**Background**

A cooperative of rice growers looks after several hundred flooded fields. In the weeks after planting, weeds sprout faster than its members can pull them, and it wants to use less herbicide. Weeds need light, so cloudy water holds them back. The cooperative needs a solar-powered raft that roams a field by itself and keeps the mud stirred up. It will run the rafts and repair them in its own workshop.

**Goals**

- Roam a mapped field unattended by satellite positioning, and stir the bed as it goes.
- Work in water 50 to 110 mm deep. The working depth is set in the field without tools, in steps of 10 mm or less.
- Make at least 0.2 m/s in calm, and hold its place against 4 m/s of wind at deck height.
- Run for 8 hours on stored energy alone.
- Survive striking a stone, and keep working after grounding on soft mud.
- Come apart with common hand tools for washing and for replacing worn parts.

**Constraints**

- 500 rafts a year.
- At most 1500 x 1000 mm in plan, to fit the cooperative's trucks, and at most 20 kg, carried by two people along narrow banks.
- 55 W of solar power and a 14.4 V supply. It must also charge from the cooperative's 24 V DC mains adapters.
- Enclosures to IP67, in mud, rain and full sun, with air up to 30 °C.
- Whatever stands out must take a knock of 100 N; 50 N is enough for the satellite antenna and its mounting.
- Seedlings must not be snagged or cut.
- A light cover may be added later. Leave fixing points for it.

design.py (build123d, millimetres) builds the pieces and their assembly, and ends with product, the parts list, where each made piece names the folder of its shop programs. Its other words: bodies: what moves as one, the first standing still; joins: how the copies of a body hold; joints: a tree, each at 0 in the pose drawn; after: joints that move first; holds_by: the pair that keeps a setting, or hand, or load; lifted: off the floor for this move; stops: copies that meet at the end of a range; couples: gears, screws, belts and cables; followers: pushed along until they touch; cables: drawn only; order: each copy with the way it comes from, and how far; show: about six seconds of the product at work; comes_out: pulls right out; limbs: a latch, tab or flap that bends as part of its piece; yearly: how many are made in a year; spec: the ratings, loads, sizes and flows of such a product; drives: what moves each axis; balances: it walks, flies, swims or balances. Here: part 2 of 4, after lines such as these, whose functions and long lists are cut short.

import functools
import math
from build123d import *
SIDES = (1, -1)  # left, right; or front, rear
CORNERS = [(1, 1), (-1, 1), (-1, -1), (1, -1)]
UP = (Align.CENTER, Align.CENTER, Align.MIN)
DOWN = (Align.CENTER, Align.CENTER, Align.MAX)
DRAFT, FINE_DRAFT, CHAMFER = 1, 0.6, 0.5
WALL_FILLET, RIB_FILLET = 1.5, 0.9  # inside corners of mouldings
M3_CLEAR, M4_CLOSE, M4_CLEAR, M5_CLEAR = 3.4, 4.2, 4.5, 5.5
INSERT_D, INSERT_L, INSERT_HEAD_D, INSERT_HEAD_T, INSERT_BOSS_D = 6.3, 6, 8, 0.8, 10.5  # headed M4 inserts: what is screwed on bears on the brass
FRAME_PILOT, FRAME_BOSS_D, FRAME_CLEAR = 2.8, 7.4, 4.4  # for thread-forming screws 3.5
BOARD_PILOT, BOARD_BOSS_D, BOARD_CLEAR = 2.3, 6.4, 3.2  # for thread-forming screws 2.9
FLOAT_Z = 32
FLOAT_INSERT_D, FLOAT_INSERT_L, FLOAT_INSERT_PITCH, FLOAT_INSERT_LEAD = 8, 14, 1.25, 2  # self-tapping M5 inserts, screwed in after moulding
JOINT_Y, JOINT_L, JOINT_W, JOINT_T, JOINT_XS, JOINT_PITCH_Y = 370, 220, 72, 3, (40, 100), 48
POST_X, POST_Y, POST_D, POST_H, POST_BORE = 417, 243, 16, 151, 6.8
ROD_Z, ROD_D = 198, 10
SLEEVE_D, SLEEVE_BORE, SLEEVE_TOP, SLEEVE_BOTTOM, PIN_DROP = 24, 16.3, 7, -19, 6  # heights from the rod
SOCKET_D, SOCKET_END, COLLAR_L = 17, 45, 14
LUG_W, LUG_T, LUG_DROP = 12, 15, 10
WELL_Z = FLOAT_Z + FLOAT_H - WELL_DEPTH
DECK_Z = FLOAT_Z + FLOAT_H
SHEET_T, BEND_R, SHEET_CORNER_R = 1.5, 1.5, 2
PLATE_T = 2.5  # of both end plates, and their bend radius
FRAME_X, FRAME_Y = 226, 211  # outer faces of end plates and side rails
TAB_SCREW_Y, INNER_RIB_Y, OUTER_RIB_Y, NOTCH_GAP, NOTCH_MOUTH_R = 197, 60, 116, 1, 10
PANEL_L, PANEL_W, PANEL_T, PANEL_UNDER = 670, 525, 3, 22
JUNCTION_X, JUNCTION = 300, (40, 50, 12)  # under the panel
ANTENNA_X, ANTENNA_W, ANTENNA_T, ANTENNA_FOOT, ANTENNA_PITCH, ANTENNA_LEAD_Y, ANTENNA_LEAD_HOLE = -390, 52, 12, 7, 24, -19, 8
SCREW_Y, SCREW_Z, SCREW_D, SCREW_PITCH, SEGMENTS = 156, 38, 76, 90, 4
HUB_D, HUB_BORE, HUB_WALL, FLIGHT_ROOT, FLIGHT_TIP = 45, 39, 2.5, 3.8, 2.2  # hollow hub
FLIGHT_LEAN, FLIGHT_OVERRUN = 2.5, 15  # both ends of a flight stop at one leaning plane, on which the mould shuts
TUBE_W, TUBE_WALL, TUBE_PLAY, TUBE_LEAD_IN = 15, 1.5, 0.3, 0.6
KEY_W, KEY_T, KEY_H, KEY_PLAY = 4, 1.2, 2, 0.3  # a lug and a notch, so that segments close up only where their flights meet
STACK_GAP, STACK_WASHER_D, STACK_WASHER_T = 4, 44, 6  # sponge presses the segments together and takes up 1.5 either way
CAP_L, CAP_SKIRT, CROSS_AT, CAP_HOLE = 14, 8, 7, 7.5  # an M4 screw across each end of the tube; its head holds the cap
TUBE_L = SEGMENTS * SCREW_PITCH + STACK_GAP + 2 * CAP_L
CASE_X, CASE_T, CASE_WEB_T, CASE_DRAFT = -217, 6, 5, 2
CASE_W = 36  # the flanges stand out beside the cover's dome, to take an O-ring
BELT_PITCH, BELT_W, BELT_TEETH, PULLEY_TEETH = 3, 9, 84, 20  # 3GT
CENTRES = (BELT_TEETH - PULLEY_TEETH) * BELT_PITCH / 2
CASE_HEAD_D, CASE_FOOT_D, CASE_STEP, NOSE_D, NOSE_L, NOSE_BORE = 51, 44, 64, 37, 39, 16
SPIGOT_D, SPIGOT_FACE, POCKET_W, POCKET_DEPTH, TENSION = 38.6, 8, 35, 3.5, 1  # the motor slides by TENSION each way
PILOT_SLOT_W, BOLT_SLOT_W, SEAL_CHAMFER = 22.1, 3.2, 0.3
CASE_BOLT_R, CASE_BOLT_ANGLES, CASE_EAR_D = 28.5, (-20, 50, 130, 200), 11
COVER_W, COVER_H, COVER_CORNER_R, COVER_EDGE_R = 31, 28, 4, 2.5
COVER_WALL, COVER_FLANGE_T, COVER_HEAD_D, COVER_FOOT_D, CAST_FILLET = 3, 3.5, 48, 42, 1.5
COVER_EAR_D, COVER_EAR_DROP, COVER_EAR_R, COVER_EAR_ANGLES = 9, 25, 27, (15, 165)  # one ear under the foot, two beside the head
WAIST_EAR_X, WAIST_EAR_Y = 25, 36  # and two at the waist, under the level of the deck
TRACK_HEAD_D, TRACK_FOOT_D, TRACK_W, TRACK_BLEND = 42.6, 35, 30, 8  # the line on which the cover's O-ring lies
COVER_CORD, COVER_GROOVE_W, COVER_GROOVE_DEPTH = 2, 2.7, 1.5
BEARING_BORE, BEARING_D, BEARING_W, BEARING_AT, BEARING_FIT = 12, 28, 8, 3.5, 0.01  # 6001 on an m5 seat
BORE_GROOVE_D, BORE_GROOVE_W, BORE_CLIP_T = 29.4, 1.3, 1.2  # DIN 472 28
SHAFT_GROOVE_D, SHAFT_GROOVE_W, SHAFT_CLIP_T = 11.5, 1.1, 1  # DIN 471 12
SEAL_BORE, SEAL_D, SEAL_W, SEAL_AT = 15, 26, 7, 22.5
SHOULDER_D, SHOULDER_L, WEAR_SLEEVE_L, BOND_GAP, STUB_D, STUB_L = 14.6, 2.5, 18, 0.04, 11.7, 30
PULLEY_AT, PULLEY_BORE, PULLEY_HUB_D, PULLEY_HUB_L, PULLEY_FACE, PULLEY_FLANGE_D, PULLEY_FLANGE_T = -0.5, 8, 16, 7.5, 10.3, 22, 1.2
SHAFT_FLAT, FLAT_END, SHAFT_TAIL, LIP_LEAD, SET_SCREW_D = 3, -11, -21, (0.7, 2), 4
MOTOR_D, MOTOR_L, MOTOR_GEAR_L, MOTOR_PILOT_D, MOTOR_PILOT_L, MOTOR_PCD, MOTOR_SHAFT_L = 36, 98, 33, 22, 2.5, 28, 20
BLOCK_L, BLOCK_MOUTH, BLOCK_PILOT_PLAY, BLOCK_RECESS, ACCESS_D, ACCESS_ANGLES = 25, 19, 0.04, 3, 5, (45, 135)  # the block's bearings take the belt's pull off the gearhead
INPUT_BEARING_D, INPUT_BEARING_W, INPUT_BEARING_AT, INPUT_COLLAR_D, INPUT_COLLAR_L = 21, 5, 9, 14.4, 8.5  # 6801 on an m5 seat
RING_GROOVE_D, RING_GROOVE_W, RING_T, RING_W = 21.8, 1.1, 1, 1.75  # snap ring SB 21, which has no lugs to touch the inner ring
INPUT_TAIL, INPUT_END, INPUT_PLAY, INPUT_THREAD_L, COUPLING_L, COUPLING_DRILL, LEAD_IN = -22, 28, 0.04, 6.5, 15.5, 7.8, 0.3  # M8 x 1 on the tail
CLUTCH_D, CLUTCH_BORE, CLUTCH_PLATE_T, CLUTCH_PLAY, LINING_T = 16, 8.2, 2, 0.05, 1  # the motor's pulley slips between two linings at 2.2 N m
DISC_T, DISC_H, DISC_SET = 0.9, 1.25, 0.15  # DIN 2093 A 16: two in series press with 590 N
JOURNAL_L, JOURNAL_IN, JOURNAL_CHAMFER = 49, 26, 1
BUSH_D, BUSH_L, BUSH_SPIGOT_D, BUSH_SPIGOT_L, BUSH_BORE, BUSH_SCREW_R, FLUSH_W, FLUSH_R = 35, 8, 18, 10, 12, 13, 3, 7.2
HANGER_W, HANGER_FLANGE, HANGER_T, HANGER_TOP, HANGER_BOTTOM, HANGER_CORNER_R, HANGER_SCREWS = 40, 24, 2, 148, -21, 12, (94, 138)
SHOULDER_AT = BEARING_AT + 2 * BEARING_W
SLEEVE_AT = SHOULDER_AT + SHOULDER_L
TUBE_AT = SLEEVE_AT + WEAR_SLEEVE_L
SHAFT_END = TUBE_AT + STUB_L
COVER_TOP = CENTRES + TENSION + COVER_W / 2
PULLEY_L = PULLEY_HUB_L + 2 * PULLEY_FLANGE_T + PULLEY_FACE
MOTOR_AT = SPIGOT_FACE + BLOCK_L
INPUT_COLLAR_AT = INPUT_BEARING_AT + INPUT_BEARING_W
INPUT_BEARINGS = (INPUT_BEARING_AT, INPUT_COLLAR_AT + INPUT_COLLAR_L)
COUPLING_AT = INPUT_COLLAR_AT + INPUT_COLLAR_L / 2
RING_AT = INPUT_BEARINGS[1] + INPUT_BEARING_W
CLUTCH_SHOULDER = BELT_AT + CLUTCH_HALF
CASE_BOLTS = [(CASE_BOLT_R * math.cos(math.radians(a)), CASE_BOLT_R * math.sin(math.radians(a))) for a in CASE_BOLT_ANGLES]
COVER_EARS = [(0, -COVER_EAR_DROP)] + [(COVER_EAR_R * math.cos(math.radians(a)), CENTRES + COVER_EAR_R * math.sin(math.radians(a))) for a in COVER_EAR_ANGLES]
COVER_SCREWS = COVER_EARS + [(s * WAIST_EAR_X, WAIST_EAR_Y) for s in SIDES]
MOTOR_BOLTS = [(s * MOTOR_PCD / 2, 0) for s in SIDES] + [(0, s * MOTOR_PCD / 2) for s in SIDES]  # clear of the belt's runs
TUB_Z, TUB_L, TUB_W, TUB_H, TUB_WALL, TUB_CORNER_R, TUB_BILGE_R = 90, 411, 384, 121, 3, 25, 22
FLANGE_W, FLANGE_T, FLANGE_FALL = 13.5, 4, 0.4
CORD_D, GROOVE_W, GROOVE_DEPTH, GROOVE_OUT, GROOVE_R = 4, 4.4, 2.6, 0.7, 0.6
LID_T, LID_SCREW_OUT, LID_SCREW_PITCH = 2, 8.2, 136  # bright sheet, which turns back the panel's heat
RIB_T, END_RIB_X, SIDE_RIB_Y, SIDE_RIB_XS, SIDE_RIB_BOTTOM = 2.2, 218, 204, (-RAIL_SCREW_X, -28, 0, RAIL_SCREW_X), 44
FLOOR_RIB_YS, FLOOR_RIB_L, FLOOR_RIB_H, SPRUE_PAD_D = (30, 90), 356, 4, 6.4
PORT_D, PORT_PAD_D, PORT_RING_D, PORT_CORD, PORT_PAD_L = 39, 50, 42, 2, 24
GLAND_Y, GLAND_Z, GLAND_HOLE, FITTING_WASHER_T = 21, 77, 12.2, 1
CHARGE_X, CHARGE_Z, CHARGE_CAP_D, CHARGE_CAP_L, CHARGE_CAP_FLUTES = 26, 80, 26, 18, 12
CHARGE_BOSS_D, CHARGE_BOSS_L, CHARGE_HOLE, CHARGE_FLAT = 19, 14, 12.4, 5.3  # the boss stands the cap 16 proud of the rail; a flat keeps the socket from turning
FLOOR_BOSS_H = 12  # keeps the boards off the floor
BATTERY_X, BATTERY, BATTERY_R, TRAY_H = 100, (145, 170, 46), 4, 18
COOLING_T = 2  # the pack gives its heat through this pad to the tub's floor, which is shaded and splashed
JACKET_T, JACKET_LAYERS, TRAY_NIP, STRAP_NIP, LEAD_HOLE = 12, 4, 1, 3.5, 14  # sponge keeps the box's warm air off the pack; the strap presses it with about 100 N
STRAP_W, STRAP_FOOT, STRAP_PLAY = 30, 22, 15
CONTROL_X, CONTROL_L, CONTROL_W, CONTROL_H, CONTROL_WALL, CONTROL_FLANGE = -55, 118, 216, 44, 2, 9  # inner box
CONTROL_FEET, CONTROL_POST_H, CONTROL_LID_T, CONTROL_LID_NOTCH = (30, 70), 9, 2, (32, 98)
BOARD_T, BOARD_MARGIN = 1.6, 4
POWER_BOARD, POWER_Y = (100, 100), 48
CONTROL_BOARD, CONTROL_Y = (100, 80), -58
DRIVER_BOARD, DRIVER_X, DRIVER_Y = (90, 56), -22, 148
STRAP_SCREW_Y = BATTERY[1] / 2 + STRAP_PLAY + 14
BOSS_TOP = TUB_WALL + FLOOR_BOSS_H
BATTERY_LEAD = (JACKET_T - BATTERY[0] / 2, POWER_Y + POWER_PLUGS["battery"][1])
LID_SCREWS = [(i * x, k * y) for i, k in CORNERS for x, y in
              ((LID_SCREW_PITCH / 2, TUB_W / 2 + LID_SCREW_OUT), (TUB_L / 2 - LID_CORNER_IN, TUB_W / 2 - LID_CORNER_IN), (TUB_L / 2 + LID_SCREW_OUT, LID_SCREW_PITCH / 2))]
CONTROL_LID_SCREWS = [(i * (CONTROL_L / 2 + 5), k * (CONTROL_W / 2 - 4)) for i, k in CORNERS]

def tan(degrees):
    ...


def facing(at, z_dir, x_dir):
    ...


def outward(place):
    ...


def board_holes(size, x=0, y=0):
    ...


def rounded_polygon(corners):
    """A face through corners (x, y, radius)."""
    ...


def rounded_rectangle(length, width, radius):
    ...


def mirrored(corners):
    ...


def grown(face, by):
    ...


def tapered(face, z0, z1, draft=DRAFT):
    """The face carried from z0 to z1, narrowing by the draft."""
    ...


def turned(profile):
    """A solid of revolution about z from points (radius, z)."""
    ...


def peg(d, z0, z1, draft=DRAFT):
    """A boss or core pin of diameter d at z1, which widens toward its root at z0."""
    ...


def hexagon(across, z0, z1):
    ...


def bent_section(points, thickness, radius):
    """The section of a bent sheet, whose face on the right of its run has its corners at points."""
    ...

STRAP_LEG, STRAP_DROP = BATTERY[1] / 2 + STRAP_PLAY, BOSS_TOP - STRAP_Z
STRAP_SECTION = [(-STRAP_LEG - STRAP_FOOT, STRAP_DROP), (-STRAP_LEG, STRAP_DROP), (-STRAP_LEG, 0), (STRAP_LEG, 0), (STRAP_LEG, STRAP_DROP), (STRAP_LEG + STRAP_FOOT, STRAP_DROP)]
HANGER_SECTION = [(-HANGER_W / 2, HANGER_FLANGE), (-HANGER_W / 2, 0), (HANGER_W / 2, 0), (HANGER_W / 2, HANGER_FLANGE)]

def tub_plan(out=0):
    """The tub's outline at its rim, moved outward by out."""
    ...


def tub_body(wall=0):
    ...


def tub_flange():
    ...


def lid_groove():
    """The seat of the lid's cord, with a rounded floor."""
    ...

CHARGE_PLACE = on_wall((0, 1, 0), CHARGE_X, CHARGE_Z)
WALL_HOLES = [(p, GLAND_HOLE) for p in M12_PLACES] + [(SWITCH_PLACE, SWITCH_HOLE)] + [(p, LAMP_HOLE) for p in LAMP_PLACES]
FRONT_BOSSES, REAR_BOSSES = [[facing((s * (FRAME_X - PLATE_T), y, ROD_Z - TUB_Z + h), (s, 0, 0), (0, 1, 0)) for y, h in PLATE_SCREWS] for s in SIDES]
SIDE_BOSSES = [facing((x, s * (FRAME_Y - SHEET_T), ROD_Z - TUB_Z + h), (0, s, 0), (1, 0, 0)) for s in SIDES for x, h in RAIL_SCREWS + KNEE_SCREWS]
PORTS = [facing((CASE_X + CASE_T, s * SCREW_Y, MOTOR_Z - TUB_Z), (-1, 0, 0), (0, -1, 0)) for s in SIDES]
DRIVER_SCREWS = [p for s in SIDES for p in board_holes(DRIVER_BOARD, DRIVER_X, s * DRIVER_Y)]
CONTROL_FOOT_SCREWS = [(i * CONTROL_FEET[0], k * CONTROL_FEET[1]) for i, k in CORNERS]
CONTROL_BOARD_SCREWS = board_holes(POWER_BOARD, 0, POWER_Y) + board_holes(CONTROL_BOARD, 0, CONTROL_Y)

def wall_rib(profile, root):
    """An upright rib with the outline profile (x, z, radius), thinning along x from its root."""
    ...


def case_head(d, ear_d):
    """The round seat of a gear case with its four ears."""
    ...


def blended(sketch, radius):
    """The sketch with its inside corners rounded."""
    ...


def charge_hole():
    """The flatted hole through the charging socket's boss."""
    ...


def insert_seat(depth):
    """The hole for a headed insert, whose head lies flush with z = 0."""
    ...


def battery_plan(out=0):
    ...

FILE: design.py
def make_tub():
    top, inner = TUB_H - 2, TUB_L / 2 - TUB_BILGE_R
    end_rib = wall_rib([(inner, top, 0), (inner, 3, 0), (inner + 6, 3, 0), (END_RIB_X - 6, 6, 16), (END_RIB_X - 1, 36, 0), (END_RIB_X - 1, top, 0)], TUB_L / 2)
    side_rib = wall_rib([(TUB_W / 2 - 4, top, 0), (TUB_W / 2 - 4, SIDE_RIB_BOTTOM - 4, 0), (SIDE_RIB_Y, SIDE_RIB_BOTTOM + 4, 0), (SIDE_RIB_Y, top, 0)], TUB_W / 2)
    ribs = [Rot(0, 0, turn) * Pos(0, s * y) * end_rib for turn in (0, 180) for s in SIDES for y in (INNER_RIB_Y, OUTER_RIB_Y)]
    ribs += [Pos(x, 0) * Rot(0, 0, s * 90) * side_rib for s in SIDES for x in SIDE_RIB_XS]
    ribs += [Pos(0, s * y) * tapered(rounded_rectangle(FLOOR_RIB_L, RIB_T, 1), 1, -FLOOR_RIB_H) for s in SIDES for y in FLOOR_RIB_YS]
    ribs.append(peg(SPRUE_PAD_D, 1, -FLOOR_RIB_H))  # the sprue is cut off level with the ribs
    pad = tapered(blended(case_head(PORT_PAD_D, INSERT_BOSS_D), 2), 0, -PORT_PAD_L, -DRAFT)
    tray = [tapered(battery_plan(JACKET_T - TRAY_NIP + w), TUB_WALL - 1, TUB_WALL + TRAY_H, DRAFT if w else -DRAFT) for w in (RIB_T + 0.2, 0)]
    floor_bosses = [(p, BOARD_BOSS_D, BOARD_PILOT) for p in DRIVER_SCREWS + [(CONTROL_X + x, y) for x, y in CONTROL_FOOT_SCREWS]]
    floor_bosses += [((BATTERY_X, s * STRAP_SCREW_Y), FRAME_BOSS_D, FRAME_PILOT) for s in SIDES]
    boss_l, lid_seat, seat = FRAME_X - PLATE_T - TUB_L / 2, insert_seat(FLANGE_T + 1), insert_seat(INSERT_L + 1.5)
    outside, room, flange, groove, socket_hole = tub_body(), tub_body(TUB_WALL), tub_flange(), lid_groove(), charge_hole()
    with BuildPart() as tub:
        add(outside)
        add(flange)
        fillet(tub.edges(Select.NEW), WALL_FILLET)
        add(ribs)
        fillet(tub.edges(Select.NEW), RIB_FILLET)
        for bosses, d in ((FRONT_BOSSES, FRAME_BOSS_D), (SIDE_BOSSES, BOARD_BOSS_D)):
            with Locations(*bosses):
                add(peg(d - 0.4, -22, 0, FINE_DRAFT))
        with Locations(*REAR_BOSSES):  # with inserts, as the rear plate comes off for work on the drives
            add(peg(INSERT_BOSS_D, -22, 0, FINE_DRAFT))
        add([port * pad for port in PORTS] + [CHARGE_PLACE * peg(CHARGE_BOSS_D, -1, CHARGE_BOSS_L, 2 * DRAFT)])
        fillet(tub.edges(Select.NEW), RIB_FILLET)
        add(room, mode=Mode.SUBTRACT)
        add(socket_hole, mode=Mode.SUBTRACT)
        add(groove, mode=Mode.SUBTRACT)
        with Locations(*[(x, y, TUB_H) for x, y in LID_SCREWS]):
            add(lid_seat, mode=Mode.SUBTRACT)
        with Locations(*REAR_BOSSES):
            add([seat, peg(INSERT_D - 0.8, 0, -boss_l, FINE_DRAFT)], mode=Mode.SUBTRACT)
        for bosses, pilot, depth in ((FRONT_BOSSES, FRAME_PILOT, boss_l), (SIDE_BOSSES, BOARD_PILOT, FRAME_Y - SHEET_T - TUB_W / 2)):
            with Locations(*bosses):
                add(peg(pilot - 2 * depth * tan(FINE_DRAFT), 0, -depth, FINE_DRAFT), mode=Mode.SUBTRACT)
        with Locations(*PORTS):
            add(peg(PORT_D - 0.5, 0, -PORT_PAD_L, FINE_DRAFT), mode=Mode.SUBTRACT)
            add(turned([(PORT_RING_D / 2 - 0.2, 0), (PORT_RING_D / 2 + PORT_CORD + 0.5, 0), (PORT_RING_D / 2 + PORT_CORD + 0.45, -0.75 * PORT_CORD), (PORT_RING_D / 2 - 0.15, -0.75 * PORT_CORD)]), mode=Mode.SUBTRACT)
            with Locations(*CASE_BOLTS):
                add(seat, mode=Mode.SUBTRACT)
        add([port * Pos(*p) * peg(INSERT_D - 0.8, 0, -PORT_PAD_L, FINE_DRAFT) - outside for port in PORTS for p in CASE_BOLTS], mode=Mode.SUBTRACT)
        add([Pos(BATTERY_X, 0) * (tray[0] - tray[1])] + [Pos(*p) * peg(d, TUB_WALL - 1, BOSS_TOP) for p, d, pilot in floor_bosses])
        fillet(tub.edges(Select.NEW), RIB_FILLET)
        add([Pos(*p) * peg(pilot - 2 * FLOOR_BOSS_H * tan(FINE_DRAFT), BOSS_TOP, TUB_WALL - 0.3, FINE_DRAFT) for p, d, pilot in floor_bosses], mode=Mode.SUBTRACT)
        for place, d in WALL_HOLES:
            with Locations(Plane((place * Pos(0, 0, -TUB_WALL / 2)).position, z_dir=[round(v) for v in outward(place)])):
                Cylinder(d / 2, 2 * TUB_WALL, mode=Mode.SUBTRACT)
    return tub.part


def make_lid():
    with BuildPart() as lid:
        with BuildSketch():
            RectangleRounded(TUB_L + 2 * FLANGE_W, TUB_W + 2 * FLANGE_W, TUB_CORNER_R + FLANGE_W)
            with Locations(*LID_SCREWS):
                Circle(M4_CLEAR / 2 + 0.5, mode=Mode.SUBTRACT)  # oversize, as the tub grows more in the sun
        extrude(amount=LID_T)
    return lid.part


def control_plan(out=0):
    return rounded_rectangle(CONTROL_L + 2 * out, CONTROL_W + 2 * out, 5 + out)


def make_control_box():
    under = CONTROL_H - CONTROL_WALL
    with BuildPart() as box:
        add(tapered(control_plan(), CONTROL_H, 0))
        fillet(box.faces().sort_by(Axis.Z)[0].edges(), CONTROL_WALL + 1)
        add(tapered(rounded_rectangle(CONTROL_L + 2 * CONTROL_FLANGE, CONTROL_W + 2 * CONTROL_FLANGE, 5), CONTROL_H, under, 2))
        fillet(box.edges(Select.NEW), CONTROL_WALL / 2)
        with Locations(*CONTROL_LID_SCREWS):
            add(peg(BOARD_BOSS_D - 0.4, under, CONTROL_H - CONTROL_POST_H))
            with Locations((0, 0, CONTROL_H)):
                Cylinder(BOARD_PILOT / 2, CONTROL_POST_H, align=DOWN, mode=Mode.SUBTRACT)
        with BuildPart(mode=Mode.SUBTRACT) as room:
            add(tapered(control_plan(-CONTROL_WALL), CONTROL_H, CONTROL_WALL))
            fillet(room.faces().sort_by(Axis.Z)[0].edges(), 1)
        with Locations(*CONTROL_BOARD_SCREWS):
            add(peg(BOARD_BOSS_D - 0.4, CONTROL_WALL - 1, CONTROL_WALL + CONTROL_POST_H))
            fillet(box.edges(Select.NEW), RIB_FILLET)
            with Locations((0, 0, CONTROL_WALL)):
                Cylinder(BOARD_PILOT / 2, CONTROL_POST_H, align=UP, mode=Mode.SUBTRACT)
        with Locations(*CONTROL_FOOT_SCREWS):
            Cylinder(BOARD_CLEAR / 2, CONTROL_WALL, align=UP, mode=Mode.SUBTRACT)
    return box.part


def make_control_lid():
    x, y, (waist, notch) = CONTROL_L / 2 + CONTROL_FLANGE, CONTROL_W / 2 + CONTROL_FLANGE, CONTROL_LID_NOTCH
    quarter = [(waist, notch, 4), (x, notch, 2), (x, y, 5)]  # open over both rows of plugs
    with BuildPart() as lid:
        with BuildSketch():
            add(rounded_polygon(mirrored(quarter + [(-a, b, r) for a, b, r in quarter[::-1]])))
            with Locations(*CONTROL_LID_SCREWS):
                Circle(M3_CLEAR / 2, mode=Mode.SUBTRACT)
        extrude(amount=CONTROL_LID_T)
    return lid.part


def make_battery_strap():
    """The underside of its crown lies on z = 0."""
    section = bent_section(STRAP_SECTION, SHEET_T, BEND_R)
    with BuildPart() as strap:
        extrude(Plane.XZ * section, amount=STRAP_W / 2, both=True)
        ends = strap.edges().filter_by(Axis.Z).group_by(Axis.X)
        fillet(ends[0] + ends[-1], SHEET_CORNER_R)
        with Locations(*[(s * STRAP_SCREW_Y, 0, STRAP_DROP) for s in SIDES]):
            Cylinder(FRAME_CLEAR / 2, SHEET_T, align=UP, mode=Mode.SUBTRACT)
    return strap.part


def make_cooling_pad():
    with BuildPart() as pad:
        extrude(battery_plan(), amount=COOLING_T)
    return pad.part


def make_battery_collar():
    """One layer of the jacket round the pack's sides."""
    with BuildPart() as collar:
        extrude(battery_plan(JACKET_T), amount=JACKET_T)
        extrude(battery_plan(), amount=JACKET_T, mode=Mode.SUBTRACT)
    return collar.part


def make_battery_pad():
    """The top of the jacket."""
    with BuildPart() as pad:
        extrude(battery_plan(JACKET_T), amount=JACKET_T)
        with Locations(BATTERY_LEAD):
            Cylinder(LEAD_HOLE / 2, JACKET_T, align=UP, mode=Mode.SUBTRACT)
    return pad.part


def bare_board(size):
    with BuildPart() as board:
        with BuildSketch():
            Rectangle(*size)
            with Locations(*board_holes(size)):
                Circle(BOARD_CLEAR / 2, mode=Mode.SUBTRACT)
        extrude(amount=BOARD_T)
    return board.part


def make_power_board():
    return bare_board(POWER_BOARD)


def make_control_board():
    return bare_board(CONTROL_BOARD)


def make_driver_board():
    return bare_board(DRIVER_BOARD)


# ---------------------------------------------------------------- drive: z forward along the screw's axis, y up

def dumbbell(head_d, foot_d, waist, blend, ears=()):
    """A head round the motor, a foot round the screw's axis, the strip between, and ears as (diameter, places); with these, also the two at the waist."""
    with BuildSketch(mode=Mode.PRIVATE) as outline:
        Circle(foot_d / 2)
        Rectangle(waist, CENTRES, align=(Align.CENTER, Align.MIN))
        with Locations((0, CENTRES)):
            Circle(head_d / 2)
        for d, places in ears:
            with Locations(*places):
                Circle(d / 2)
        if ears:
            with Locations((0, WAIST_EAR_Y)):
                SlotCenterToCenter(2 * WAIST_EAR_X, COVER_EAR_D)
    return blended(outline.sketch_local, blend)


def seal_track(out=0):
    """The face inside the line of the cover's O-ring, moved outward by out."""
    return dumbbell(TRACK_HEAD_D + 2 * out, TRACK_FOOT_D + 2 * out, TRACK_W + 2 * out, TRACK_BLEND - out)


def case_casting(stock=0):
    """The gear case's outer shape; with stock, as it leaves the die."""
    outline = dumbbell(CASE_HEAD_D, CASE_FOOT_D, CASE_W, 3, [(CASE_EAR_D, [(x, CENTRES + y) for x, y in CASE_BOLTS]), (COVER_EAR_D, COVER_EARS)])
    root = NOSE_D / 2
    with BuildPart(mode=Mode.PRIVATE) as casting:
        add(tapered(grown(outline, stock * tan(CASE_DRAFT)), -stock, SPIGOT_FACE + stock if stock else CASE_T, CASE_DRAFT))
        add(tapered(rounded_rectangle(3 * CASE_W, 2 * CASE_STEP, 0), CASE_WEB_T, 2 * SPIGOT_FACE, -30), mode=Mode.SUBTRACT)
        nose = rounded_polygon([(0, CASE_WEB_T - 1, 0), (root + 3, CASE_WEB_T - 1, 0), (root + 3, CASE_WEB_T, 0), (root, CASE_WEB_T, 2.5), (root - (NOSE_L - CASE_WEB_T) * tan(CASE_DRAFT), NOSE_L, 1), (0, NOSE_L, 0)])
        revolve(Plane.XZ * nose, axis=Axis.Z)
    return casting.part


def make_gear_case():
    r, groove, floor = BEARING_D / 2, BEARING_AT - BORE_GROOVE_W, SEAL_AT + 2 * SEAL_W
    bore = turned([(0, 0), (r + CHAMFER, 0), (r, CHAMFER), (r, groove), (BORE_GROOVE_D / 2, groove), (BORE_GROOVE_D / 2, BEARING_AT), (r, BEARING_AT), (r, SHOULDER_AT), (SEAL_D / 2 + SEAL_CHAMFER, SHOULDER_AT),
                   (SEAL_D / 2, SHOULDER_AT + SEAL_CHAMFER), (SEAL_D / 2, floor), (NOSE_BORE / 2, floor), (NOSE_BORE / 2, NOSE_L), (0, NOSE_L)])
    casting, ring_groove = case_casting(), seal_track(COVER_GROOVE_W / 2) - seal_track(-COVER_GROOVE_W / 2)
    with BuildPart() as case:
        add(casting)
        add(bore, mode=Mode.SUBTRACT)
        extrude(ring_groove, amount=COVER_GROOVE_DEPTH, dir=(0, 0, 1), mode=Mode.SUBTRACT)
        with BuildSketch():  # room for the heads of the motor's screws
            with Locations((0, CENTRES)):
                SlotCenterToCenter(2 * TENSION, POCKET_W, rotation=90)
        extrude(amount=POCKET_DEPTH, mode=Mode.SUBTRACT)
        with Locations((0, CENTRES)):
            add(turned([(0, CASE_T), (SPIGOT_D / 2, CASE_T), (SPIGOT_D / 2, SPIGOT_FACE - CHAMFER), (SPIGOT_D / 2 - CHAMFER, SPIGOT_FACE), (0, SPIGOT_FACE)]))
            with Locations(*CASE_BOLTS):
                Cylinder(M4_CLEAR / 2, CASE_T, align=UP, mode=Mode.SUBTRACT)
        with BuildSketch():  # slots along which the motor moves to tension the belt
            with Locations((0, CENTRES)):
                SlotCenterToCenter(2 * TENSION, PILOT_SLOT_W, rotation=90)
                SlotCenterToCenter(MOTOR_PCD + 2 * TENSION, BOLT_SLOT_W, rotation=90)
                with Locations(*MOTOR_BOLTS[:2]):
                    SlotCenterToCenter(2 * TENSION, BOLT_SLOT_W, rotation=90)
        extrude(amount=SPIGOT_FACE, mode=Mode.SUBTRACT)
        with Locations(*COVER_SCREWS):
            Cylinder(1.5, CASE_T, align=UP, mode=Mode.SUBTRACT)
    return case.part


def cover_dome(wall, stock):
    """The hood over the belt, square at the top and round at the foot; with wall, the room inside it."""
    out = stock * tan(CASE_DRAFT) - wall
    with BuildPart(mode=Mode.PRIVATE) as dome:
        with BuildSketch(Plane.XY.offset(-stock)) as plan:
            Circle(COVER_W / 2 + out)
            Rectangle(COVER_W + 2 * out, COVER_TOP + out, align=(Align.CENTER, Align.MIN))
            fillet(plan.vertices().group_by(Axis.Y)[-1], 2 * CAST_FILLET if wall else COVER_CORNER_R + out)
        extrude(amount=COVER_H - wall + stock, taper=CASE_DRAFT)
        fillet(dome.faces().sort_by(Axis.Z)[-1].edges(), CAST_FILLET if wall else COVER_EDGE_R)
    return dome.part


def cover_casting(stock=0):
    """The case cover without its holes; with stock, as it leaves the die. Here z points aft."""
    outline = dumbbell(COVER_HEAD_D, COVER_FOOT_D, CASE_W, 3, [(COVER_EAR_D, COVER_EARS)])
    dome, room = cover_dome(0, stock), cover_dome(COVER_WALL, stock)
    with BuildPart(mode=Mode.PRIVATE) as casting:
        add(tapered(grown(outline, stock * tan(CASE_DRAFT)), -stock, COVER_FLANGE_T, CASE_DRAFT))
        add(dome)
        fillet(casting.faces().filter_by(Plane.XY).sort_by(Axis.Z)[1].inner_wires()[0].edges(), CAST_FILLET)
        add(room, mode=Mode.SUBTRACT)
    return casting.part


def make_case_cover():
    casting = cover_casting()
    with BuildPart() as cover:
        add(casting)
        with Locations(*COVER_SCREWS):
            Cylinder(M3_CLEAR / 2, COVER_FLANGE_T, align=UP, mode=Mode.SUBTRACT)
    return cover.part


def cross_hole(z, d):
    return Plane((0, 0, z), z_dir=(1, 0, 0)) * Solid.make_cylinder(d / 2, 2 * HUB_D, Plane.XY.offset(-HUB_D))


def shaft_profile(stock=0):
    """Radius and z, from the pulley's end to the screw's; with stock, before its bearing seat is ground."""
    tail, seat, bond, stub = PULLEY_BORE / 2 - 0.01, (BEARING_BORE + BEARING_FIT) / 2 + stock, (BEARING_BORE - BOND_GAP) / 2, STUB_D / 2
    return [(tail - CHAMFER, SHAFT_TAIL), (tail, SHAFT_TAIL + CHAMFER), (tail, PULLEY_AT), (seat - CHAMFER, PULLEY_AT), (seat, PULLEY_AT + CHAMFER), (seat, SHOULDER_AT), (SHOULDER_D / 2, SHOULDER_AT),
            (SHOULDER_D / 2, SLEEVE_AT), (bond, SLEEVE_AT), (bond, TUBE_AT - 1), (stub, TUBE_AT), (stub, SHAFT_END - 1), (stub - 1, SHAFT_END)]


def make_output_shaft():
    with BuildPart() as shaft:
        add(turned([(0, SHAFT_TAIL), *shaft_profile(), (0, SHAFT_END)]))
        with BuildSketch(Plane.XY.offset(BEARING_AT)):
            Circle(SHOULDER_D / 2)
            Circle(SHAFT_GROOVE_D / 2, mode=Mode.SUBTRACT)
        extrude(amount=-SHAFT_GROOVE_W, mode=Mode.SUBTRACT)
        with Locations((SHAFT_FLAT, 0, FLAT_END)):  # for the pulley's set screw
            Box(PULLEY_BORE, PULLEY_BORE, -SHAFT_TAIL, align=(Align.MIN, Align.CENTER, Align.MAX), mode=Mode.SUBTRACT)
        add(cross_hole(TUBE_AT + CROSS_AT, 4), mode=Mode.SUBTRACT)
    return shaft.part


def radial_hole(d, z, angle, reach):
    """A hole from the axis outward."""
    return Solid.make_cylinder(d / 2, reach, Plane((0, 0, z), z_dir=Vector(1, 0, 0).rotate(Axis.Z, angle)))


def block_outside():
    """Radius and z, from the pilot that slides in the case's slot to the motor's face."""
    pilot, r, end = MOTOR_PILOT_D / 2, MOTOR_D / 2, SPIGOT_FACE - MOTOR_PILOT_L
    return [(pilot - LEAD_IN, end), (pilot, end + LEAD_IN), (pilot, SPIGOT_FACE), (r - CHAMFER, SPIGOT_FACE), (r, SPIGOT_FACE + CHAMFER), (r, MOTOR_AT - CHAMFER), (r - CHAMFER, MOTOR_AT)]


def block_bore():
    """Radius and z, from the recess for the motor's pilot to the mouth behind the bearings."""
    recess, r, floor = (MOTOR_PILOT_D + BLOCK_PILOT_PLAY) / 2, INPUT_BEARING_D / 2, MOTOR_AT - BLOCK_RECESS
    return [(recess + LEAD_IN, MOTOR_AT), (recess, MOTOR_AT - LEAD_IN), (recess, floor), (r + LEAD_IN, floor), (r, floor - LEAD_IN), (r, INPUT_BEARING_AT),
            (BLOCK_MOUTH / 2, INPUT_BEARING_AT), (BLOCK_MOUTH / 2, SPIGOT_FACE - MOTOR_PILOT_L)]


def make_bearing_block():
    with BuildPart() as block:
        add(turned(block_outside() + block_bore()))
        with Locations((0, 0, RING_AT)):
            Cylinder(RING_GROOVE_D / 2, RING_GROOVE_W, align=UP, mode=Mode.SUBTRACT)
        with Locations(*[(x, y, SPIGOT_FACE) for x, y in MOTOR_BOLTS]):
            Cylinder(M3_CLEAR / 2, BLOCK_L, align=UP, mode=Mode.SUBTRACT)
        add([radial_hole(ACCESS_D, COUPLING_AT, angle, MOTOR_D) for angle in ACCESS_ANGLES], mode=Mode.SUBTRACT)  # for the set screws
    return block.part


def input_profile(stock=0):
    """Radius and z, from the threaded tail to the motor's end; with stock, before its bearing seats are ground."""
    tail, seat, collar = (PULLEY_BORE - INPUT_PLAY) / 2, (BEARING_BORE + BEARING_FIT) / 2 + stock, INPUT_COLLAR_D / 2
    return [(tail - 0.7, INPUT_TAIL), (tail, INPUT_TAIL + 0.7), (tail, CLUTCH_SHOULDER), (seat - LEAD_IN, CLUTCH_SHOULDER), (seat, CLUTCH_SHOULDER + LEAD_IN), (seat, INPUT_COLLAR_AT), (collar, INPUT_COLLAR_AT),
            (collar, INPUT_BEARINGS[1]), (seat, INPUT_BEARINGS[1]), (seat, INPUT_END - LEAD_IN), (seat - LEAD_IN, INPUT_END)]


def make_input_shaft():
    """The motor's shaft goes into its reamed end."""
    r, drill, floor = PULLEY_BORE / 2, COUPLING_DRILL / 2, INPUT_END - COUPLING_L
    coupling = [(r + LEAD_IN, INPUT_END), (r, INPUT_END - LEAD_IN), (r, floor), (drill, floor), (drill, floor - 1), (0, floor - 1 - drill * tan(20))]
    with BuildPart() as shaft:
        add(turned([(0, INPUT_TAIL), *input_profile(), *coupling]))
        with Locations((SHAFT_FLAT, 0, CLUTCH_SHOULDER)):  # drives the clutch plates
            Box(PULLEY_BORE, PULLEY_BORE, CLUTCH_SHOULDER - INPUT_TAIL, align=(Align.MIN, Align.CENTER, Align.MAX), mode=Mode.SUBTRACT)
        add([radial_hole(SET_SCREW_D, COUPLING_AT, angle, INPUT_COLLAR_D) for angle in (0, 90)], mode=Mode.SUBTRACT)
    return shaft.part


def make_clutch_plate():
    with BuildPart() as plate:
        Cylinder(CLUTCH_D / 2, CLUTCH_PLATE_T, align=UP)
        with BuildSketch():
            Circle(PULLEY_BORE / 2 + CLUTCH_PLAY)
            with Locations((SHAFT_FLAT + CLUTCH_PLAY, 0)):
                Rectangle(PULLEY_BORE, PULLEY_BORE, align=(Align.MIN, Align.CENTER), mode=Mode.SUBTRACT)
        extrude(amount=CLUTCH_PLATE_T, mode=Mode.SUBTRACT)
    return plate.part


def make_wear_sleeve():
    bore, r = BEARING_BORE / 2, SEAL_BORE / 2
    with BuildPart() as sleeve:  # the long chamfer leads into the lips
        add(turned([(bore + CHAMFER, 0), (r, 0), (r, WEAR_SLEEVE_L - LIP_LEAD[1]), (r - LIP_LEAD[0], WEAR_SLEEVE_L), (bore, WEAR_SLEEVE_L), (bore, CHAMFER)]))
    return sleeve.part


def make_tail_journal():
    with BuildPart() as journal:
        Cylinder(STUB_D / 2, JOURNAL_L, align=UP)
        chamfer(journal.edges().filter_by(GeomType.CIRCLE), JOURNAL_CHAMFER)
        add(cross_hole(JOURNAL_IN - CROSS_AT, 4), mode=Mode.SUBTRACT)
    return journal.part


def make_screw_tube():
    with BuildPart() as tube:
        with BuildSketch():
            Rectangle(TUBE_W, TUBE_W)
            Rectangle(TUBE_W - 2 * TUBE_WALL, TUBE_W - 2 * TUBE_WALL, mode=Mode.SUBTRACT)
        extrude(amount=TUBE_L)
        add([cross_hole(z, M4_CLOSE) for z in (CROSS_AT, TUBE_L - CROSS_AT)], mode=Mode.SUBTRACT)
    return tube.part

def hub_pocket(floor, mouth):
    """The room between a hub's shell and its square sleeve."""
    sleeve = tapered(rounded_rectangle(TUBE_W + 2 * HUB_WALL + 1.4, TUBE_W + 2 * HUB_WALL + 1.4, 3), floor, mouth, FINE_DRAFT)
    with BuildPart(mode=Mode.PRIVATE) as pocket:
        add(peg(HUB_BORE - 0.4, mouth, floor, FINE_DRAFT))
        add(sleeve, mode=Mode.SUBTRACT)
        fillet(pocket.faces().sort_by(Axis.Z)[0 if mouth > floor else -1].edges(), WALL_FILLET)
    return pocket.part


def square_bore(waist, mouth):
    """The bore for the tube, with a lead-in at its mouth."""
    w, throat = TUBE_W + TUBE_PLAY, mouth - math.copysign(TUBE_LEAD_IN, mouth - waist)
    wide = w + 2 * abs(throat - waist) * tan(FINE_DRAFT)
    return [tapered(rounded_rectangle(w, w, 0), waist, throat, -FINE_DRAFT), tapered(rounded_rectangle(wide, wide, 0), throat, mouth, -45)]


def hub_key(end, way, notch=False):
    """The lug on the end of a square sleeve, or the notch for it."""
    t, w, h = (KEY_T + 2 * HUB_WALL, KEY_W + 2 * KEY_PLAY, KEY_H + KEY_PLAY) if notch else (KEY_T, KEY_W, KEY_H)
    return Pos(-TUBE_W / 2 - 2, 0) * tapered(rounded_rectangle(t, w, 0), end, end + way * h, 3)


def behind_flight(hand):
    """What lies behind the leaning plane at which the flight begins."""
    lean = Location((0, 0, SCREW_PITCH / 2), (hand * FLIGHT_LEAN, 0, 0))
    return lean * Solid.make_box(SCREW_D, SCREW_D, 4 * SCREW_PITCH, Plane((0, -SCREW_D * (hand > 0), -2 * SCREW_PITCH)))


def one_turn(profile, hand):
    """The profile (radius, z) carried through one turn of the screw, as two halves."""
    overrun = SCREW_PITCH * FLIGHT_OVERRUN / 360
    path = Edge.make_helix(SCREW_PITCH, SCREW_PITCH / 2 + overrun, HUB_D / 2, lefthand=hand < 0)
    swept = Solid.sweep(Face(Wire.make_polygon([(r, 0, z) for r, z in profile])), path, is_frenet=True)
    half = Location((0, 0, -overrun), (0, 0, -hand * FLIGHT_OVERRUN)) * swept - behind_flight(hand)
    return [half, Location((0, 0, SCREW_PITCH), (180, 0, 0)) * half]


@functools.cache
def screw_segment(hand):
    """One pitch of the screw. The hub falls away from the flight both ways, so that it leaves a mould that parts along the flight."""
    r, reach, middle = HUB_D / 2, SCREW_PITCH + 2, SCREW_PITCH / 2
    side = [(HUB_BORE / 2 - 2, reach), (r - reach * tan(FINE_DRAFT), reach), (r, FLIGHT_ROOT / 2 + 0.8), (r + 0.8, FLIGHT_ROOT / 2), (SCREW_D / 2, FLIGHT_TIP / 2)]
    with BuildPart() as segment:
        add(one_turn(side + [(a, -z) for a, z in side[::-1]], hand))
        for z, align in ((0, DOWN), (SCREW_PITCH, UP)):
            with Locations((0, 0, z)):
                Cylinder(r + 1.2, 2 * SCREW_PITCH, align=align, mode=Mode.SUBTRACT)
        Cylinder(HUB_BORE / 2 + 1, SCREW_PITCH, align=UP)
        for way in SIDES:
            add(hub_pocket(middle + way * HUB_WALL / 2, middle + way * middle), mode=Mode.SUBTRACT)
            add(square_bore(middle, middle + way * middle), mode=Mode.SUBTRACT)
        add(hub_key(SCREW_PITCH, 1))
        add(hub_key(0, 1, notch=True), mode=Mode.SUBTRACT)
    return segment.part


def make_right_hand_segment():
    return screw_segment(1)


def make_left_hand_segment():
    return screw_segment(-1)


def cap_moulding():
    r = HUB_D / 2
    with BuildPart() as cap:
        add(turned([(0, 0), (HUB_BORE / 2, 0), (HUB_BORE / 2 + CAP_SKIRT * tan(DRAFT), -CAP_SKIRT), (r - CAP_SKIRT * tan(DRAFT), -CAP_SKIRT), (r, 0), (r - CAP_L * tan(DRAFT), CAP_L), (0, CAP_L)]))
        fillet(cap.faces().filter_by(Plane.XY).sort_by(Axis.Z)[1].edges(), WALL_FILLET)
        add(hub_pocket(HUB_WALL, CAP_L), mode=Mode.SUBTRACT)
        add(square_bore(0, CAP_L), mode=Mode.SUBTRACT)
        add(hub_key(CAP_L, -1, notch=True), mode=Mode.SUBTRACT)
    return cap.part


def make_screw_cap():
    moulding = cap_moulding()
    with BuildPart() as cap:
        add(moulding)
        with Locations(Plane((0, 0, CROSS_AT), z_dir=(1, 0, 0))):
            Cylinder(CAP_HOLE / 2, HUB_D, align=UP, mode=Mode.SUBTRACT)
    return cap.part


def make_stack_washer():
    with BuildPart() as washer:
        with BuildSketch():
            Circle(STACK_WASHER_D / 2)
            RectangleRounded(TUBE_W + 1, TUBE_W + 1, 1, mode=Mode.SUBTRACT)
        extrude(amount=STACK_WASHER_T)
    return washer.part


def make_tail_bush():
    """Its shoulder lies on z = 0."""
    bore, r, spigot = BUSH_BORE / 2, BUSH_D / 2, BUSH_SPIGOT_D / 2
    with BuildPart() as bush:
        add(turned([(bore + CHAMFER, -BUSH_L), (r - CHAMFER, -BUSH_L), (r, CHAMFER - BUSH_L), (r, 0), (spigot, 0), (spigot, BUSH_SPIGOT_L - CHAMFER), (spigot - CHAMFER, BUSH_SPIGOT_L),
                    (bore, BUSH_SPIGOT_L), (bore, CHAMFER - BUSH_L)]))
        Box(2 * FLUSH_R, FLUSH_W, 3 * BUSH_L, mode=Mode.SUBTRACT)  # two grooves flush out grit
        with Locations(*[(0, s * BUSH_SCREW_R) for s in SIDES]):
            Cylinder(BOARD_PILOT / 2, BUSH_L, align=DOWN, mode=Mode.SUBTRACT)
    return bush.part


def hanger_holes():
    return [(BUSH_SPIGOT_D + 0.2, 0)] + [(BOARD_CLEAR, s * BUSH_SCREW_R) for s in SIDES] + [(M4_CLEAR, y) for y in HANGER_SCREWS]


def make_tail_hanger():
    section = bent_section(HANGER_SECTION, HANGER_T, HANGER_T)
    with BuildPart() as hanger:
        extrude(Plane.XZ.offset(-HANGER_TOP) * section, amount=HANGER_TOP - HANGER_BOTTOM, dir=(0, -1, 0))
        fillet(hanger.edges().group_by(Axis.Z)[-1].filter_by(Axis.X), HANGER_CORNER_R)  # rounded, to slide over the seedlings
        for d, y in hanger_holes():
            with Locations((0, y)):
                Cylinder(d / 2, HANGER_T, align=UP, mode=Mode.SUBTRACT)
    return hanger.part


# ---------------------------------------------------------------- bought parts

def ring(bore, d, z0, z1):
    with BuildPart() as part:
        add(turned([(bore / 2, z0), (d / 2, z0), (d / 2, z1), (bore / 2, z1)]))
    return part.part


def headed_screw(d, length, head, tip, key=0):
    """head: the outline of the head as (radius, z); key: a hexagon socket, or else a cross recess."""
    top = head[-1][1]
    with BuildPart() as screw:
        add(turned([(0, -length), (tip[0] / 2, -length), (d / 2, tip[1] - length), (d / 2, 0), *head, (0, top)]))
        if key:
            add(hexagon(key, 0.45 * top, top), mode=Mode.SUBTRACT)
        else:
            with Locations(Location((0, 0, top)), Location((0, 0, top), (0, 0, 90))):
                Box(0.9 * d, 0.2 * d, top, mode=Mode.SUBTRACT)
    return screw.part


def pan_screw(d, length):
    across, high = {3: (5.6, 2.4), 5: (9.5, 3.7)}[d]
    return headed_screw(d, length, [(across / 2, 0), (across / 2, 0.45 * high), (0.43 * across, 0.78 * high), (0.3 * across, high)], (0.76 * d, 0.12 * d))


def button_screw(d, length):
    across, high, key = {4: (7.6, 2.2, 2.5), 5: (9.5, 2.75, 3)}[d]
    return headed_screw(d, length, [(across / 2, 0), (across / 2, 0.15 * high), (0.45 * across, 0.42 * high), (0.34 * across, 0.78 * high), (0.21 * across, high)], (0.76 * d, 0.12 * d), key)


def cap_screw(d, length):
    across, key = {3: (5.5, 2.5), 4: (7, 3), 5: (8.5, 4)}[d]
    return headed_screw(d, length, [(across / 2, 0), (across / 2, 0.9 * d), (across / 2 - 0.1 * d, d)], (0.76 * d, 0.12 * d), key)


def tapping_screw(d, length):
    return headed_screw(d, length, [(0.95 * d, 0), (0.95 * d, 0.48 * d), (0.63 * d, 0.83 * d)], (0.2 * d, 0.8 * d))


def nut(d, across, high):
    with BuildPart() as part:
        add(hexagon(across, 0, high))
        Cylinder(d / 2, high, align=UP, mode=Mode.SUBTRACT)
    return part.part


def make_pinch_nut():
    with BuildPart() as part:
        add([nut(4, 7, 3.2), turned([(2, 3.2), (3.3, 3.2), (3.3, 4.5), (2.8, 5), (2, 5)])])
    return part.part


def clinch_nut(d, shank, body):
    with BuildPart() as part:
        add(turned([(d / 2, -0.9), (shank / 2, -0.9), (shank / 2, 0), (body / 2, 0), (body / 2, 2), (d / 2, 2)]))
    return part.part


def make_set_screw():
    r = SET_SCREW_D / 2
    with BuildPart() as screw:
        add(turned([(0, -4), (1.55, -4), (r, -3.52), (r, 0), (0, 0)]))
        add(hexagon(2, -1.56, 0), mode=Mode.SUBTRACT)
    return screw.part


def make_clutch_nut():
    with BuildPart() as part:
        add(nut(8, 13, 4))
        add(turned([(0, 0), (6.5, 0), (7.6, 0.8), (7.6, 3.2), (6.5, 4), (0, 4)]), mode=Mode.INTERSECT)
    return part.part


def make_disc_spring():
    """At its free height, with its rim on z = 0."""
    with BuildPart() as spring:
        with BuildSketch(Plane.XZ):
            Polygon((CLUTCH_D / 2, 0), (CLUTCH_D / 2, DISC_T), (CLUTCH_BORE / 2, DISC_H), (CLUTCH_BORE / 2, DISC_H - DISC_T), align=None)
        revolve(axis=Axis.Z)
    return spring.part


def headed_insert(length):
    with BuildPart() as insert:
        add(insert_seat(length))
        Cylinder(2, length, align=DOWN, mode=Mode.SUBTRACT)
    return insert.part


def make_cap_plug():
    """Air goes up its bore, through the filter in its head, and out under the dome."""
    with BuildPart() as plug:
        add(turned([(1.25, -10), (2, -10), (2.5, -9.5), (2.5, 0), (6.5, 0), (6.5, 2.4), (5.5, 3.4), (3, 4), (0, 4), (0, 2.4), (1.25, 2.4)]))
        add(cross_hole(1.5, 1.2), mode=Mode.SUBTRACT)
    return plug.part


def make_float_insert():
    """A sleeve with a thread inside and out. Its tapered end is slotted, and cuts the thread in the plastic."""
    r = FLOAT_INSERT_D / 2
    with BuildPart() as insert:
        add(turned([(2.5, -FLOAT_INSERT_L), (r - 0.9, -FLOAT_INSERT_L), (r, FLOAT_INSERT_LEAD - FLOAT_INSERT_L), (r, 0), (2.5, 0)]))
        with Locations((0, 0, -FLOAT_INSERT_L)):
            Box(FLOAT_INSERT_D, 1, 2 * FLOAT_INSERT_LEAD, align=UP, mode=Mode.SUBTRACT)
    return insert.part


def make_wing_plug():
    lobe, span, high = 4.3, 26, 13
    with BuildPart() as screw:
        add(turned([(0, -10), (2, -10), (2.5, -9.5), (2.5, 0), (5.5, 0), (4.5, 6.5), (0, 6.5)]))
        for side in SIDES:
            with BuildSketch(Plane.XZ):
                with Locations((side * (span / 2 - lobe), high - lobe)):
                    Circle(lobe)
                Polygon((side * 2, 1.5), (side * (span / 2 - lobe + 2), high - 2 * lobe + 0.7), (side * (span / 2 - lobe - 2), high - 1.2), (side * 2, 6), align=None)
            extrude(amount=1.2, both=True)
    return screw.part


def make_shaft_circlip():
    r, back, lug, gap = SHAFT_GROOVE_D / 2, 1.8, 3.3, 3.3
    with BuildPart() as clip:
        with BuildSketch():
            with Locations((0, 0.2 * back)):
                Circle(r + 0.8 * back)
            Rectangle(3 * gap, r + lug, align=(Align.CENTER, Align.MAX))
            Circle(r + lug, mode=Mode.INTERSECT)
            Circle(r, mode=Mode.SUBTRACT)
            Rectangle(gap, 2 * r, align=(Align.CENTER, Align.MAX), mode=Mode.SUBTRACT)
            with Locations(*[(s * gap, -r - 0.8) for s in SIDES]):
                Circle(0.85, mode=Mode.SUBTRACT)
        extrude(amount=SHAFT_CLIP_T)
    return clip.part


def make_bore_circlip():
    r, back, lug, gap = BORE_GROOVE_D / 2, 2.9, 4.8, 5.4
    with BuildPart() as clip:
        with BuildSketch():
            Circle(r)
            with Locations((0, -0.2 * back)):
                Circle(r - 0.8 * back, mode=Mode.SUBTRACT)
            with Locations((0, lug - r)):
                Rectangle(gap + 9, lug, align=(Align.CENTER, Align.MAX))
            Circle(r, mode=Mode.INTERSECT)
            Rectangle(gap, r, align=(Align.CENTER, Align.MAX), mode=Mode.SUBTRACT)
            with Locations(*[(s * (gap / 2 + 2), lug - r - 1.9) for s in SIDES]):
                Circle(1, mode=Mode.SUBTRACT)
        extrude(amount=BORE_CLIP_T)
    return clip.part


def make_snap_ring():
    r = RING_GROOVE_D / 2
    with BuildPart() as clip:
        with BuildSketch():
            Circle(r)
            Circle(r - RING_W, mode=Mode.SUBTRACT)
            Rectangle(6, r, align=(Align.CENTER, Align.MAX), mode=Mode.SUBTRACT)
        extrude(amount=RING_T)
    return clip.part


def make_lip_seal():
    """The open side with the spring faces +z; two mud lips lean the other way."""
    r, h = SEAL_BORE / 2, (SEAL_D - SEAL_BORE) / 2
    shell = [(0.93, 0), (1, 0.1), (1, 0.9), (0.93, 1), (0.76, 1), (0.72, 0.95), (0.72, 0.28)]
    lip = [(0.3, 0.28), (0.25, 0.42), (0.3, 0.56), (0.41, 0.62), (0.41, 0.72), (0.36, 0.88), (0.3, 0.95), (0.23, 0.95), (0, 0.72)]
    lip += [(0.15, 0.48), (0, 0.3), (0.04, 0.27), (0.16, 0.3), (0.16, 0.22), (0, 0.05), (0.04, 0.02), (0.2, 0.06), (0.22, 0)]
    with BuildPart() as seal:
        add(turned([(r + a * h, b * SEAL_W) for a, b in shell] + [(r + a * SEAL_W, b * SEAL_W) for a, b in lip]))
    return seal.part


def o_ring(bore, cord):
    with BuildPart() as seal:
        Torus((bore + cord) / 2, cord / 2)
    return seal.part


def laid_cord(face, d):
    """An endless round cord on the face's outline."""
    path = face.outer_wire()
    with BuildPart() as cord:
        with BuildSketch(Plane(path @ 0, z_dir=path % 0)):
            Circle(d / 2)
        sweep(path=path)
    return cord.part


def make_lid_cord():
    return laid_cord(tub_plan(GROOVE_OUT), CORD_D)


def make_cover_ring():
    return laid_cord(seal_track(), COVER_CORD)


def make_motor():
    """The gearhead's face lies on z = 0 and its shaft points to +z."""
    r = MOTOR_D / 2
    with BuildPart() as motor:
        add(turned([(PULLEY_BORE / 2 + 0.05, -7), (PULLEY_BORE / 2 + 0.05, MOTOR_PILOT_L), (MOTOR_PILOT_D / 2, MOTOR_PILOT_L), (MOTOR_PILOT_D / 2, 0), (r - 0.4, 0), (r, -0.4), (r, -MOTOR_GEAR_L), (r - 0.6, -MOTOR_GEAR_L),
                    (r - 0.6, -MOTOR_GEAR_L - 1), (r - 0.1, -MOTOR_GEAR_L - 1), (r - 0.1, 1 - MOTOR_L), (r - 1, -MOTOR_L), (0, -MOTOR_L), (0, -7)]))
        with Locations(*MOTOR_BOLTS):
            Cylinder(1.5, 7, align=DOWN, mode=Mode.SUBTRACT)
    return motor.part


def make_motor_shaft():
    r = PULLEY_BORE / 2 - 0.01
    with BuildPart() as shaft:
        add(turned([(0, -7), (r, -7), (r, MOTOR_SHAFT_L - 0.4), (r - 0.4, MOTOR_SHAFT_L), (0, MOTOR_SHAFT_L)]))
        with Locations((SHAFT_FLAT, 0, 4)):
            Box(PULLEY_BORE, PULLEY_BORE, MOTOR_SHAFT_L, align=(Align.MIN, Align.CENTER, Align.MIN), mode=Mode.SUBTRACT)
    return shaft.part


PITCH_R = PULLEY_TEETH * BELT_PITCH / (2 * math.pi)
BELT_LAND, BELT_BACK = 0.38, 0.8  # inside and outside the pitch line


def timing_pulley(hub_l, flange_t):
    """The hub's end lies on z = 0."""
    r, teeth = PITCH_R - BELT_LAND, hub_l + flange_t
    with BuildPart() as pulley:
        with BuildSketch(Plane.XY.offset(teeth)):
            Circle(r)
            with PolarLocations(r + 0.7, PULLEY_TEETH, 180 / PULLEY_TEETH):
                SlotOverall(4, 1.96, mode=Mode.SUBTRACT)
        extrude(amount=PULLEY_FACE)
        if hub_l:
            Cylinder(PULLEY_HUB_D / 2, hub_l, align=UP)
            with Locations((0, 0, hub_l), (0, 0, teeth + PULLEY_FACE)):
                Cylinder(PULLEY_FLANGE_D / 2, flange_t, align=UP)
        Cylinder(PULLEY_BORE / 2, PULLEY_L, align=UP, mode=Mode.SUBTRACT)
        chamfer(pulley.edges().filter_by(GeomType.CIRCLE).filter_by(lambda e: abs(e.radius - PULLEY_BORE / 2) < 0.01), CHAMFER)
        if hub_l:
            add([radial_hole(SET_SCREW_D, hub_l / 2, angle, PULLEY_HUB_D) for angle in (0, 90)], mode=Mode.SUBTRACT)
    return pulley.part


def make_screw_pulley():
    return timing_pulley(PULLEY_HUB_L, PULLEY_FLANGE_T)


def make_motor_pulley():
    """It has neither hub nor flanges: the clutch grips its faces, it passes the case's slot on the motor, and the belt slips on over its end."""
    return timing_pulley(0, 0)


def belt_point(s, h):
    """The point s along the belt and h outside its pitch line, round pulleys at the origin and at y = CENTRES."""
    half = BELT_TEETH * BELT_PITCH / 2
    if s >= half:
        x, y = belt_point(s - half, h)
        return -x, CENTRES - y
    turn = max(s - CENTRES, 0) / PITCH_R
    return (PITCH_R + h) * math.cos(turn), min(s, CENTRES) + (PITCH_R + h) * math.sin(turn)


def make_belt():
    tooth = [(-1.05, 0), (-0.8, 0.6), (-0.35, 1.14), (0.35, 1.14), (0.8, 0.6), (1.05, 0)]
    with BuildPart() as belt:
        with BuildSketch():
            with Locations((0, CENTRES / 2)):
                SlotCenterToCenter(CENTRES, 2 * (PITCH_R + BELT_BACK), rotation=90)
            Polygon(*[belt_point((k + 0.5) * BELT_PITCH + u, -BELT_LAND - depth) for k in range(BELT_TEETH) for u, depth in tooth], align=None, mode=Mode.SUBTRACT)
        extrude(amount=BELT_W / 2, both=True)
    return belt.part


def make_solar_panel():
    with BuildPart() as panel:
        extrude(rounded_rectangle(PANEL_L, PANEL_W, 2), amount=PANEL_T)
        with Locations((JUNCTION_X, GLAND_Y)):
            Box(*JUNCTION, align=DOWN)
    return panel.part


def make_battery():
    with BuildPart() as pack:
        Box(*BATTERY, align=UP)
        fillet(pack.edges(), BATTERY_R)
    return pack.part


def make_antenna():
    with BuildPart() as antenna:
        extrude(Pos(0, 0, ANTENNA_FOOT) * rounded_rectangle(ANTENNA_W, ANTENNA_W, 15), amount=ANTENNA_T)
        fillet(antenna.edges().group_by(Axis.Z)[-1], 4)
        fillet(antenna.edges().group_by(Axis.Z)[0], 1.5)
        Cylinder(ANTENNA_W / 2 - 3, ANTENNA_FOOT, align=UP)
        with GridLocations(ANTENNA_PITCH, 1, 2, 1):
            Cylinder(1.5, ANTENNA_FOOT, align=UP, mode=Mode.SUBTRACT)
    return antenna.part


def make_gland():
    """The wall's outer face lies on z = 0, here and on the fittings below."""
    with BuildPart() as gland:
        add(turned([(0, -9), (5.3, -9), (6, -8.3), (6, 6), (7.2, 6), (7.2, 16), (6.4, 19.4), (4.6, 21), (0, 21)]))
        add([hexagon(15, FITTING_WASHER_T, 5), hexagon(15, 6, 13.5)])
        Cylinder(1.8, 50, mode=Mode.SUBTRACT)  # drawn tight on its lead
    return gland.part


def make_vent():
    with BuildPart() as vent:
        add(turned([(0, -9), (5.3, -9), (6, -8.3), (6, 4), (8, 4), (8, 8), (6.5, 9), (0, 9)]))
        add(hexagon(17, FITTING_WASHER_T, 4))
    return vent.part


def make_panel_socket():
    with BuildPart() as socket:
        add(turned([(0, -18), (5, -18), (5, -10), (6, -10), (6, 14), (5.4, 14.6), (0, 14.6)]))
        add(hexagon(16, FITTING_WASHER_T, 5))
    return socket.part


def make_panel_plug():
    with BuildPart() as plug:
        add(turned([(0, 14.6), (6, 14.6), (6, 6), (8.5, 6), (8.5, 30), (7, 31), (6.5, 42), (4, 46), (0, 46)]))
    return plug.part


def make_charge_socket():
    """With its screw cap on. The face of the boss lies on z = 0."""
    r, seat, barrel = CHARGE_CAP_D / 2, 4, CHARGE_BOSS_L + 10
    with BuildPart() as socket:
        add(turned([(0, -barrel - 8), (5, -barrel - 8), (5, -barrel), (6, -barrel), (6, FITTING_WASHER_T), (10, FITTING_WASHER_T), (10, seat), (r, seat),
                    (r, seat + CHARGE_CAP_L - 1.5), (r - 1.5, seat + CHARGE_CAP_L), (0, seat + CHARGE_CAP_L)]))
        with Locations((CHARGE_FLAT, 0, 0)):
            Box(2, 12, barrel, align=(Align.MIN, Align.CENTER, Align.MAX), mode=Mode.SUBTRACT)
        with BuildSketch(Plane.XY.offset(seat + 3)):
            with PolarLocations(r + 1, CHARGE_CAP_FLUTES):
                Circle(2)
        extrude(amount=CHARGE_CAP_L, mode=Mode.SUBTRACT)
    return socket.part


def make_switch():
    with BuildPart() as switch:
        add(turned([(0, -26), (7, -26), (7, -14), (8, -14), (8, 0), (10, 0), (10, 1.4), (9.4, 2), (6.1, 2), (6.1, -3), (0, -3)]))
        with Locations((-4, 0, -26), (4, 0, -26)):
            Box(0.5, 2.8, 7, align=DOWN)
    return switch.part


def make_switch_button():
    with BuildPart() as button:
        add(turned([(0, -0.5), (6.05, -0.5), (6.05, 2), (5.7, 2.3), (0, 2.3)]))
    return button.part


def make_lamp():
    with BuildPart() as lamp:
        add(turned([(0, -18), (4, -18), (4, 0), (6, 0), (6, 1), (5.4, 1.5), (2.5, 1.5), (1.8, 2.5), (0, 2.8)]))
    return lamp.part


# ---------------------------------------------------------------- places

HALVES = [Location((0, 0, FLOAT_Z), (0, 0, turn)) for turn in (0, 180)]
POSTS = [Location((i * POST_X, k * POST_Y, WELL_Z)) for i, k in CORNERS]
JOINTS = [Location((0, s * JOINT_Y, DECK_Z - JOINT_T)) for s in SIDES]
CLAMPS = [Location((i * POST_X, k * POST_Y, ROD_Z), (0, 0, 90 + i * 90)) for i, k in CORNERS]
COLLARS = [Location((i * FRAME_X, k * POST_Y, ROD_Z), (0, 0, 90 - i * 90)) for i, k in CORNERS]
PINCH_XS = (POST_X - SOCKET_END + COLLAR_L / 2, FRAME_X + COLLAR_L / 2)
PINCHES = [facing((i * x, k * POST_Y, ROD_Z - LUG_DROP), (0, k, 0), (1, 0, 0)) for x in PINCH_XS for i, k in CORNERS]
PINS = [facing((i * POST_X, k * POST_Y, ROD_Z - PIN_DROP), (0, 0, i * k), (0, -k, 0)) for i, k in CORNERS]
FRONT, REAR = [facing((s * FRAME_X, 0, ROD_Z), (-s, 0, 0), (0, -s, 0)) for s in SIDES]
RAILS = [facing((0, s * FRAME_Y, ROD_Z), (0, -s, 0), (s, 0, 0)) for s in SIDES]
PANEL_RAILS = [facing((0, s * FRAME_Y, ROD_Z), (0, s, 0), (-s, 0, 0)) for s in SIDES]
DRIVES = [facing((CASE_X, s * SCREW_Y, SCREW_Z), (1, 0, 0), (0, 1, 0)) for s in SIDES]
TUB = Location((0, 0, TUB_Z))
CONTROL = Location((CONTROL_X, 0, TUB_Z + BOSS_TOP))
FLIP = Rot(180, 0, 0)
AFT = Rot(0, 180, 0)
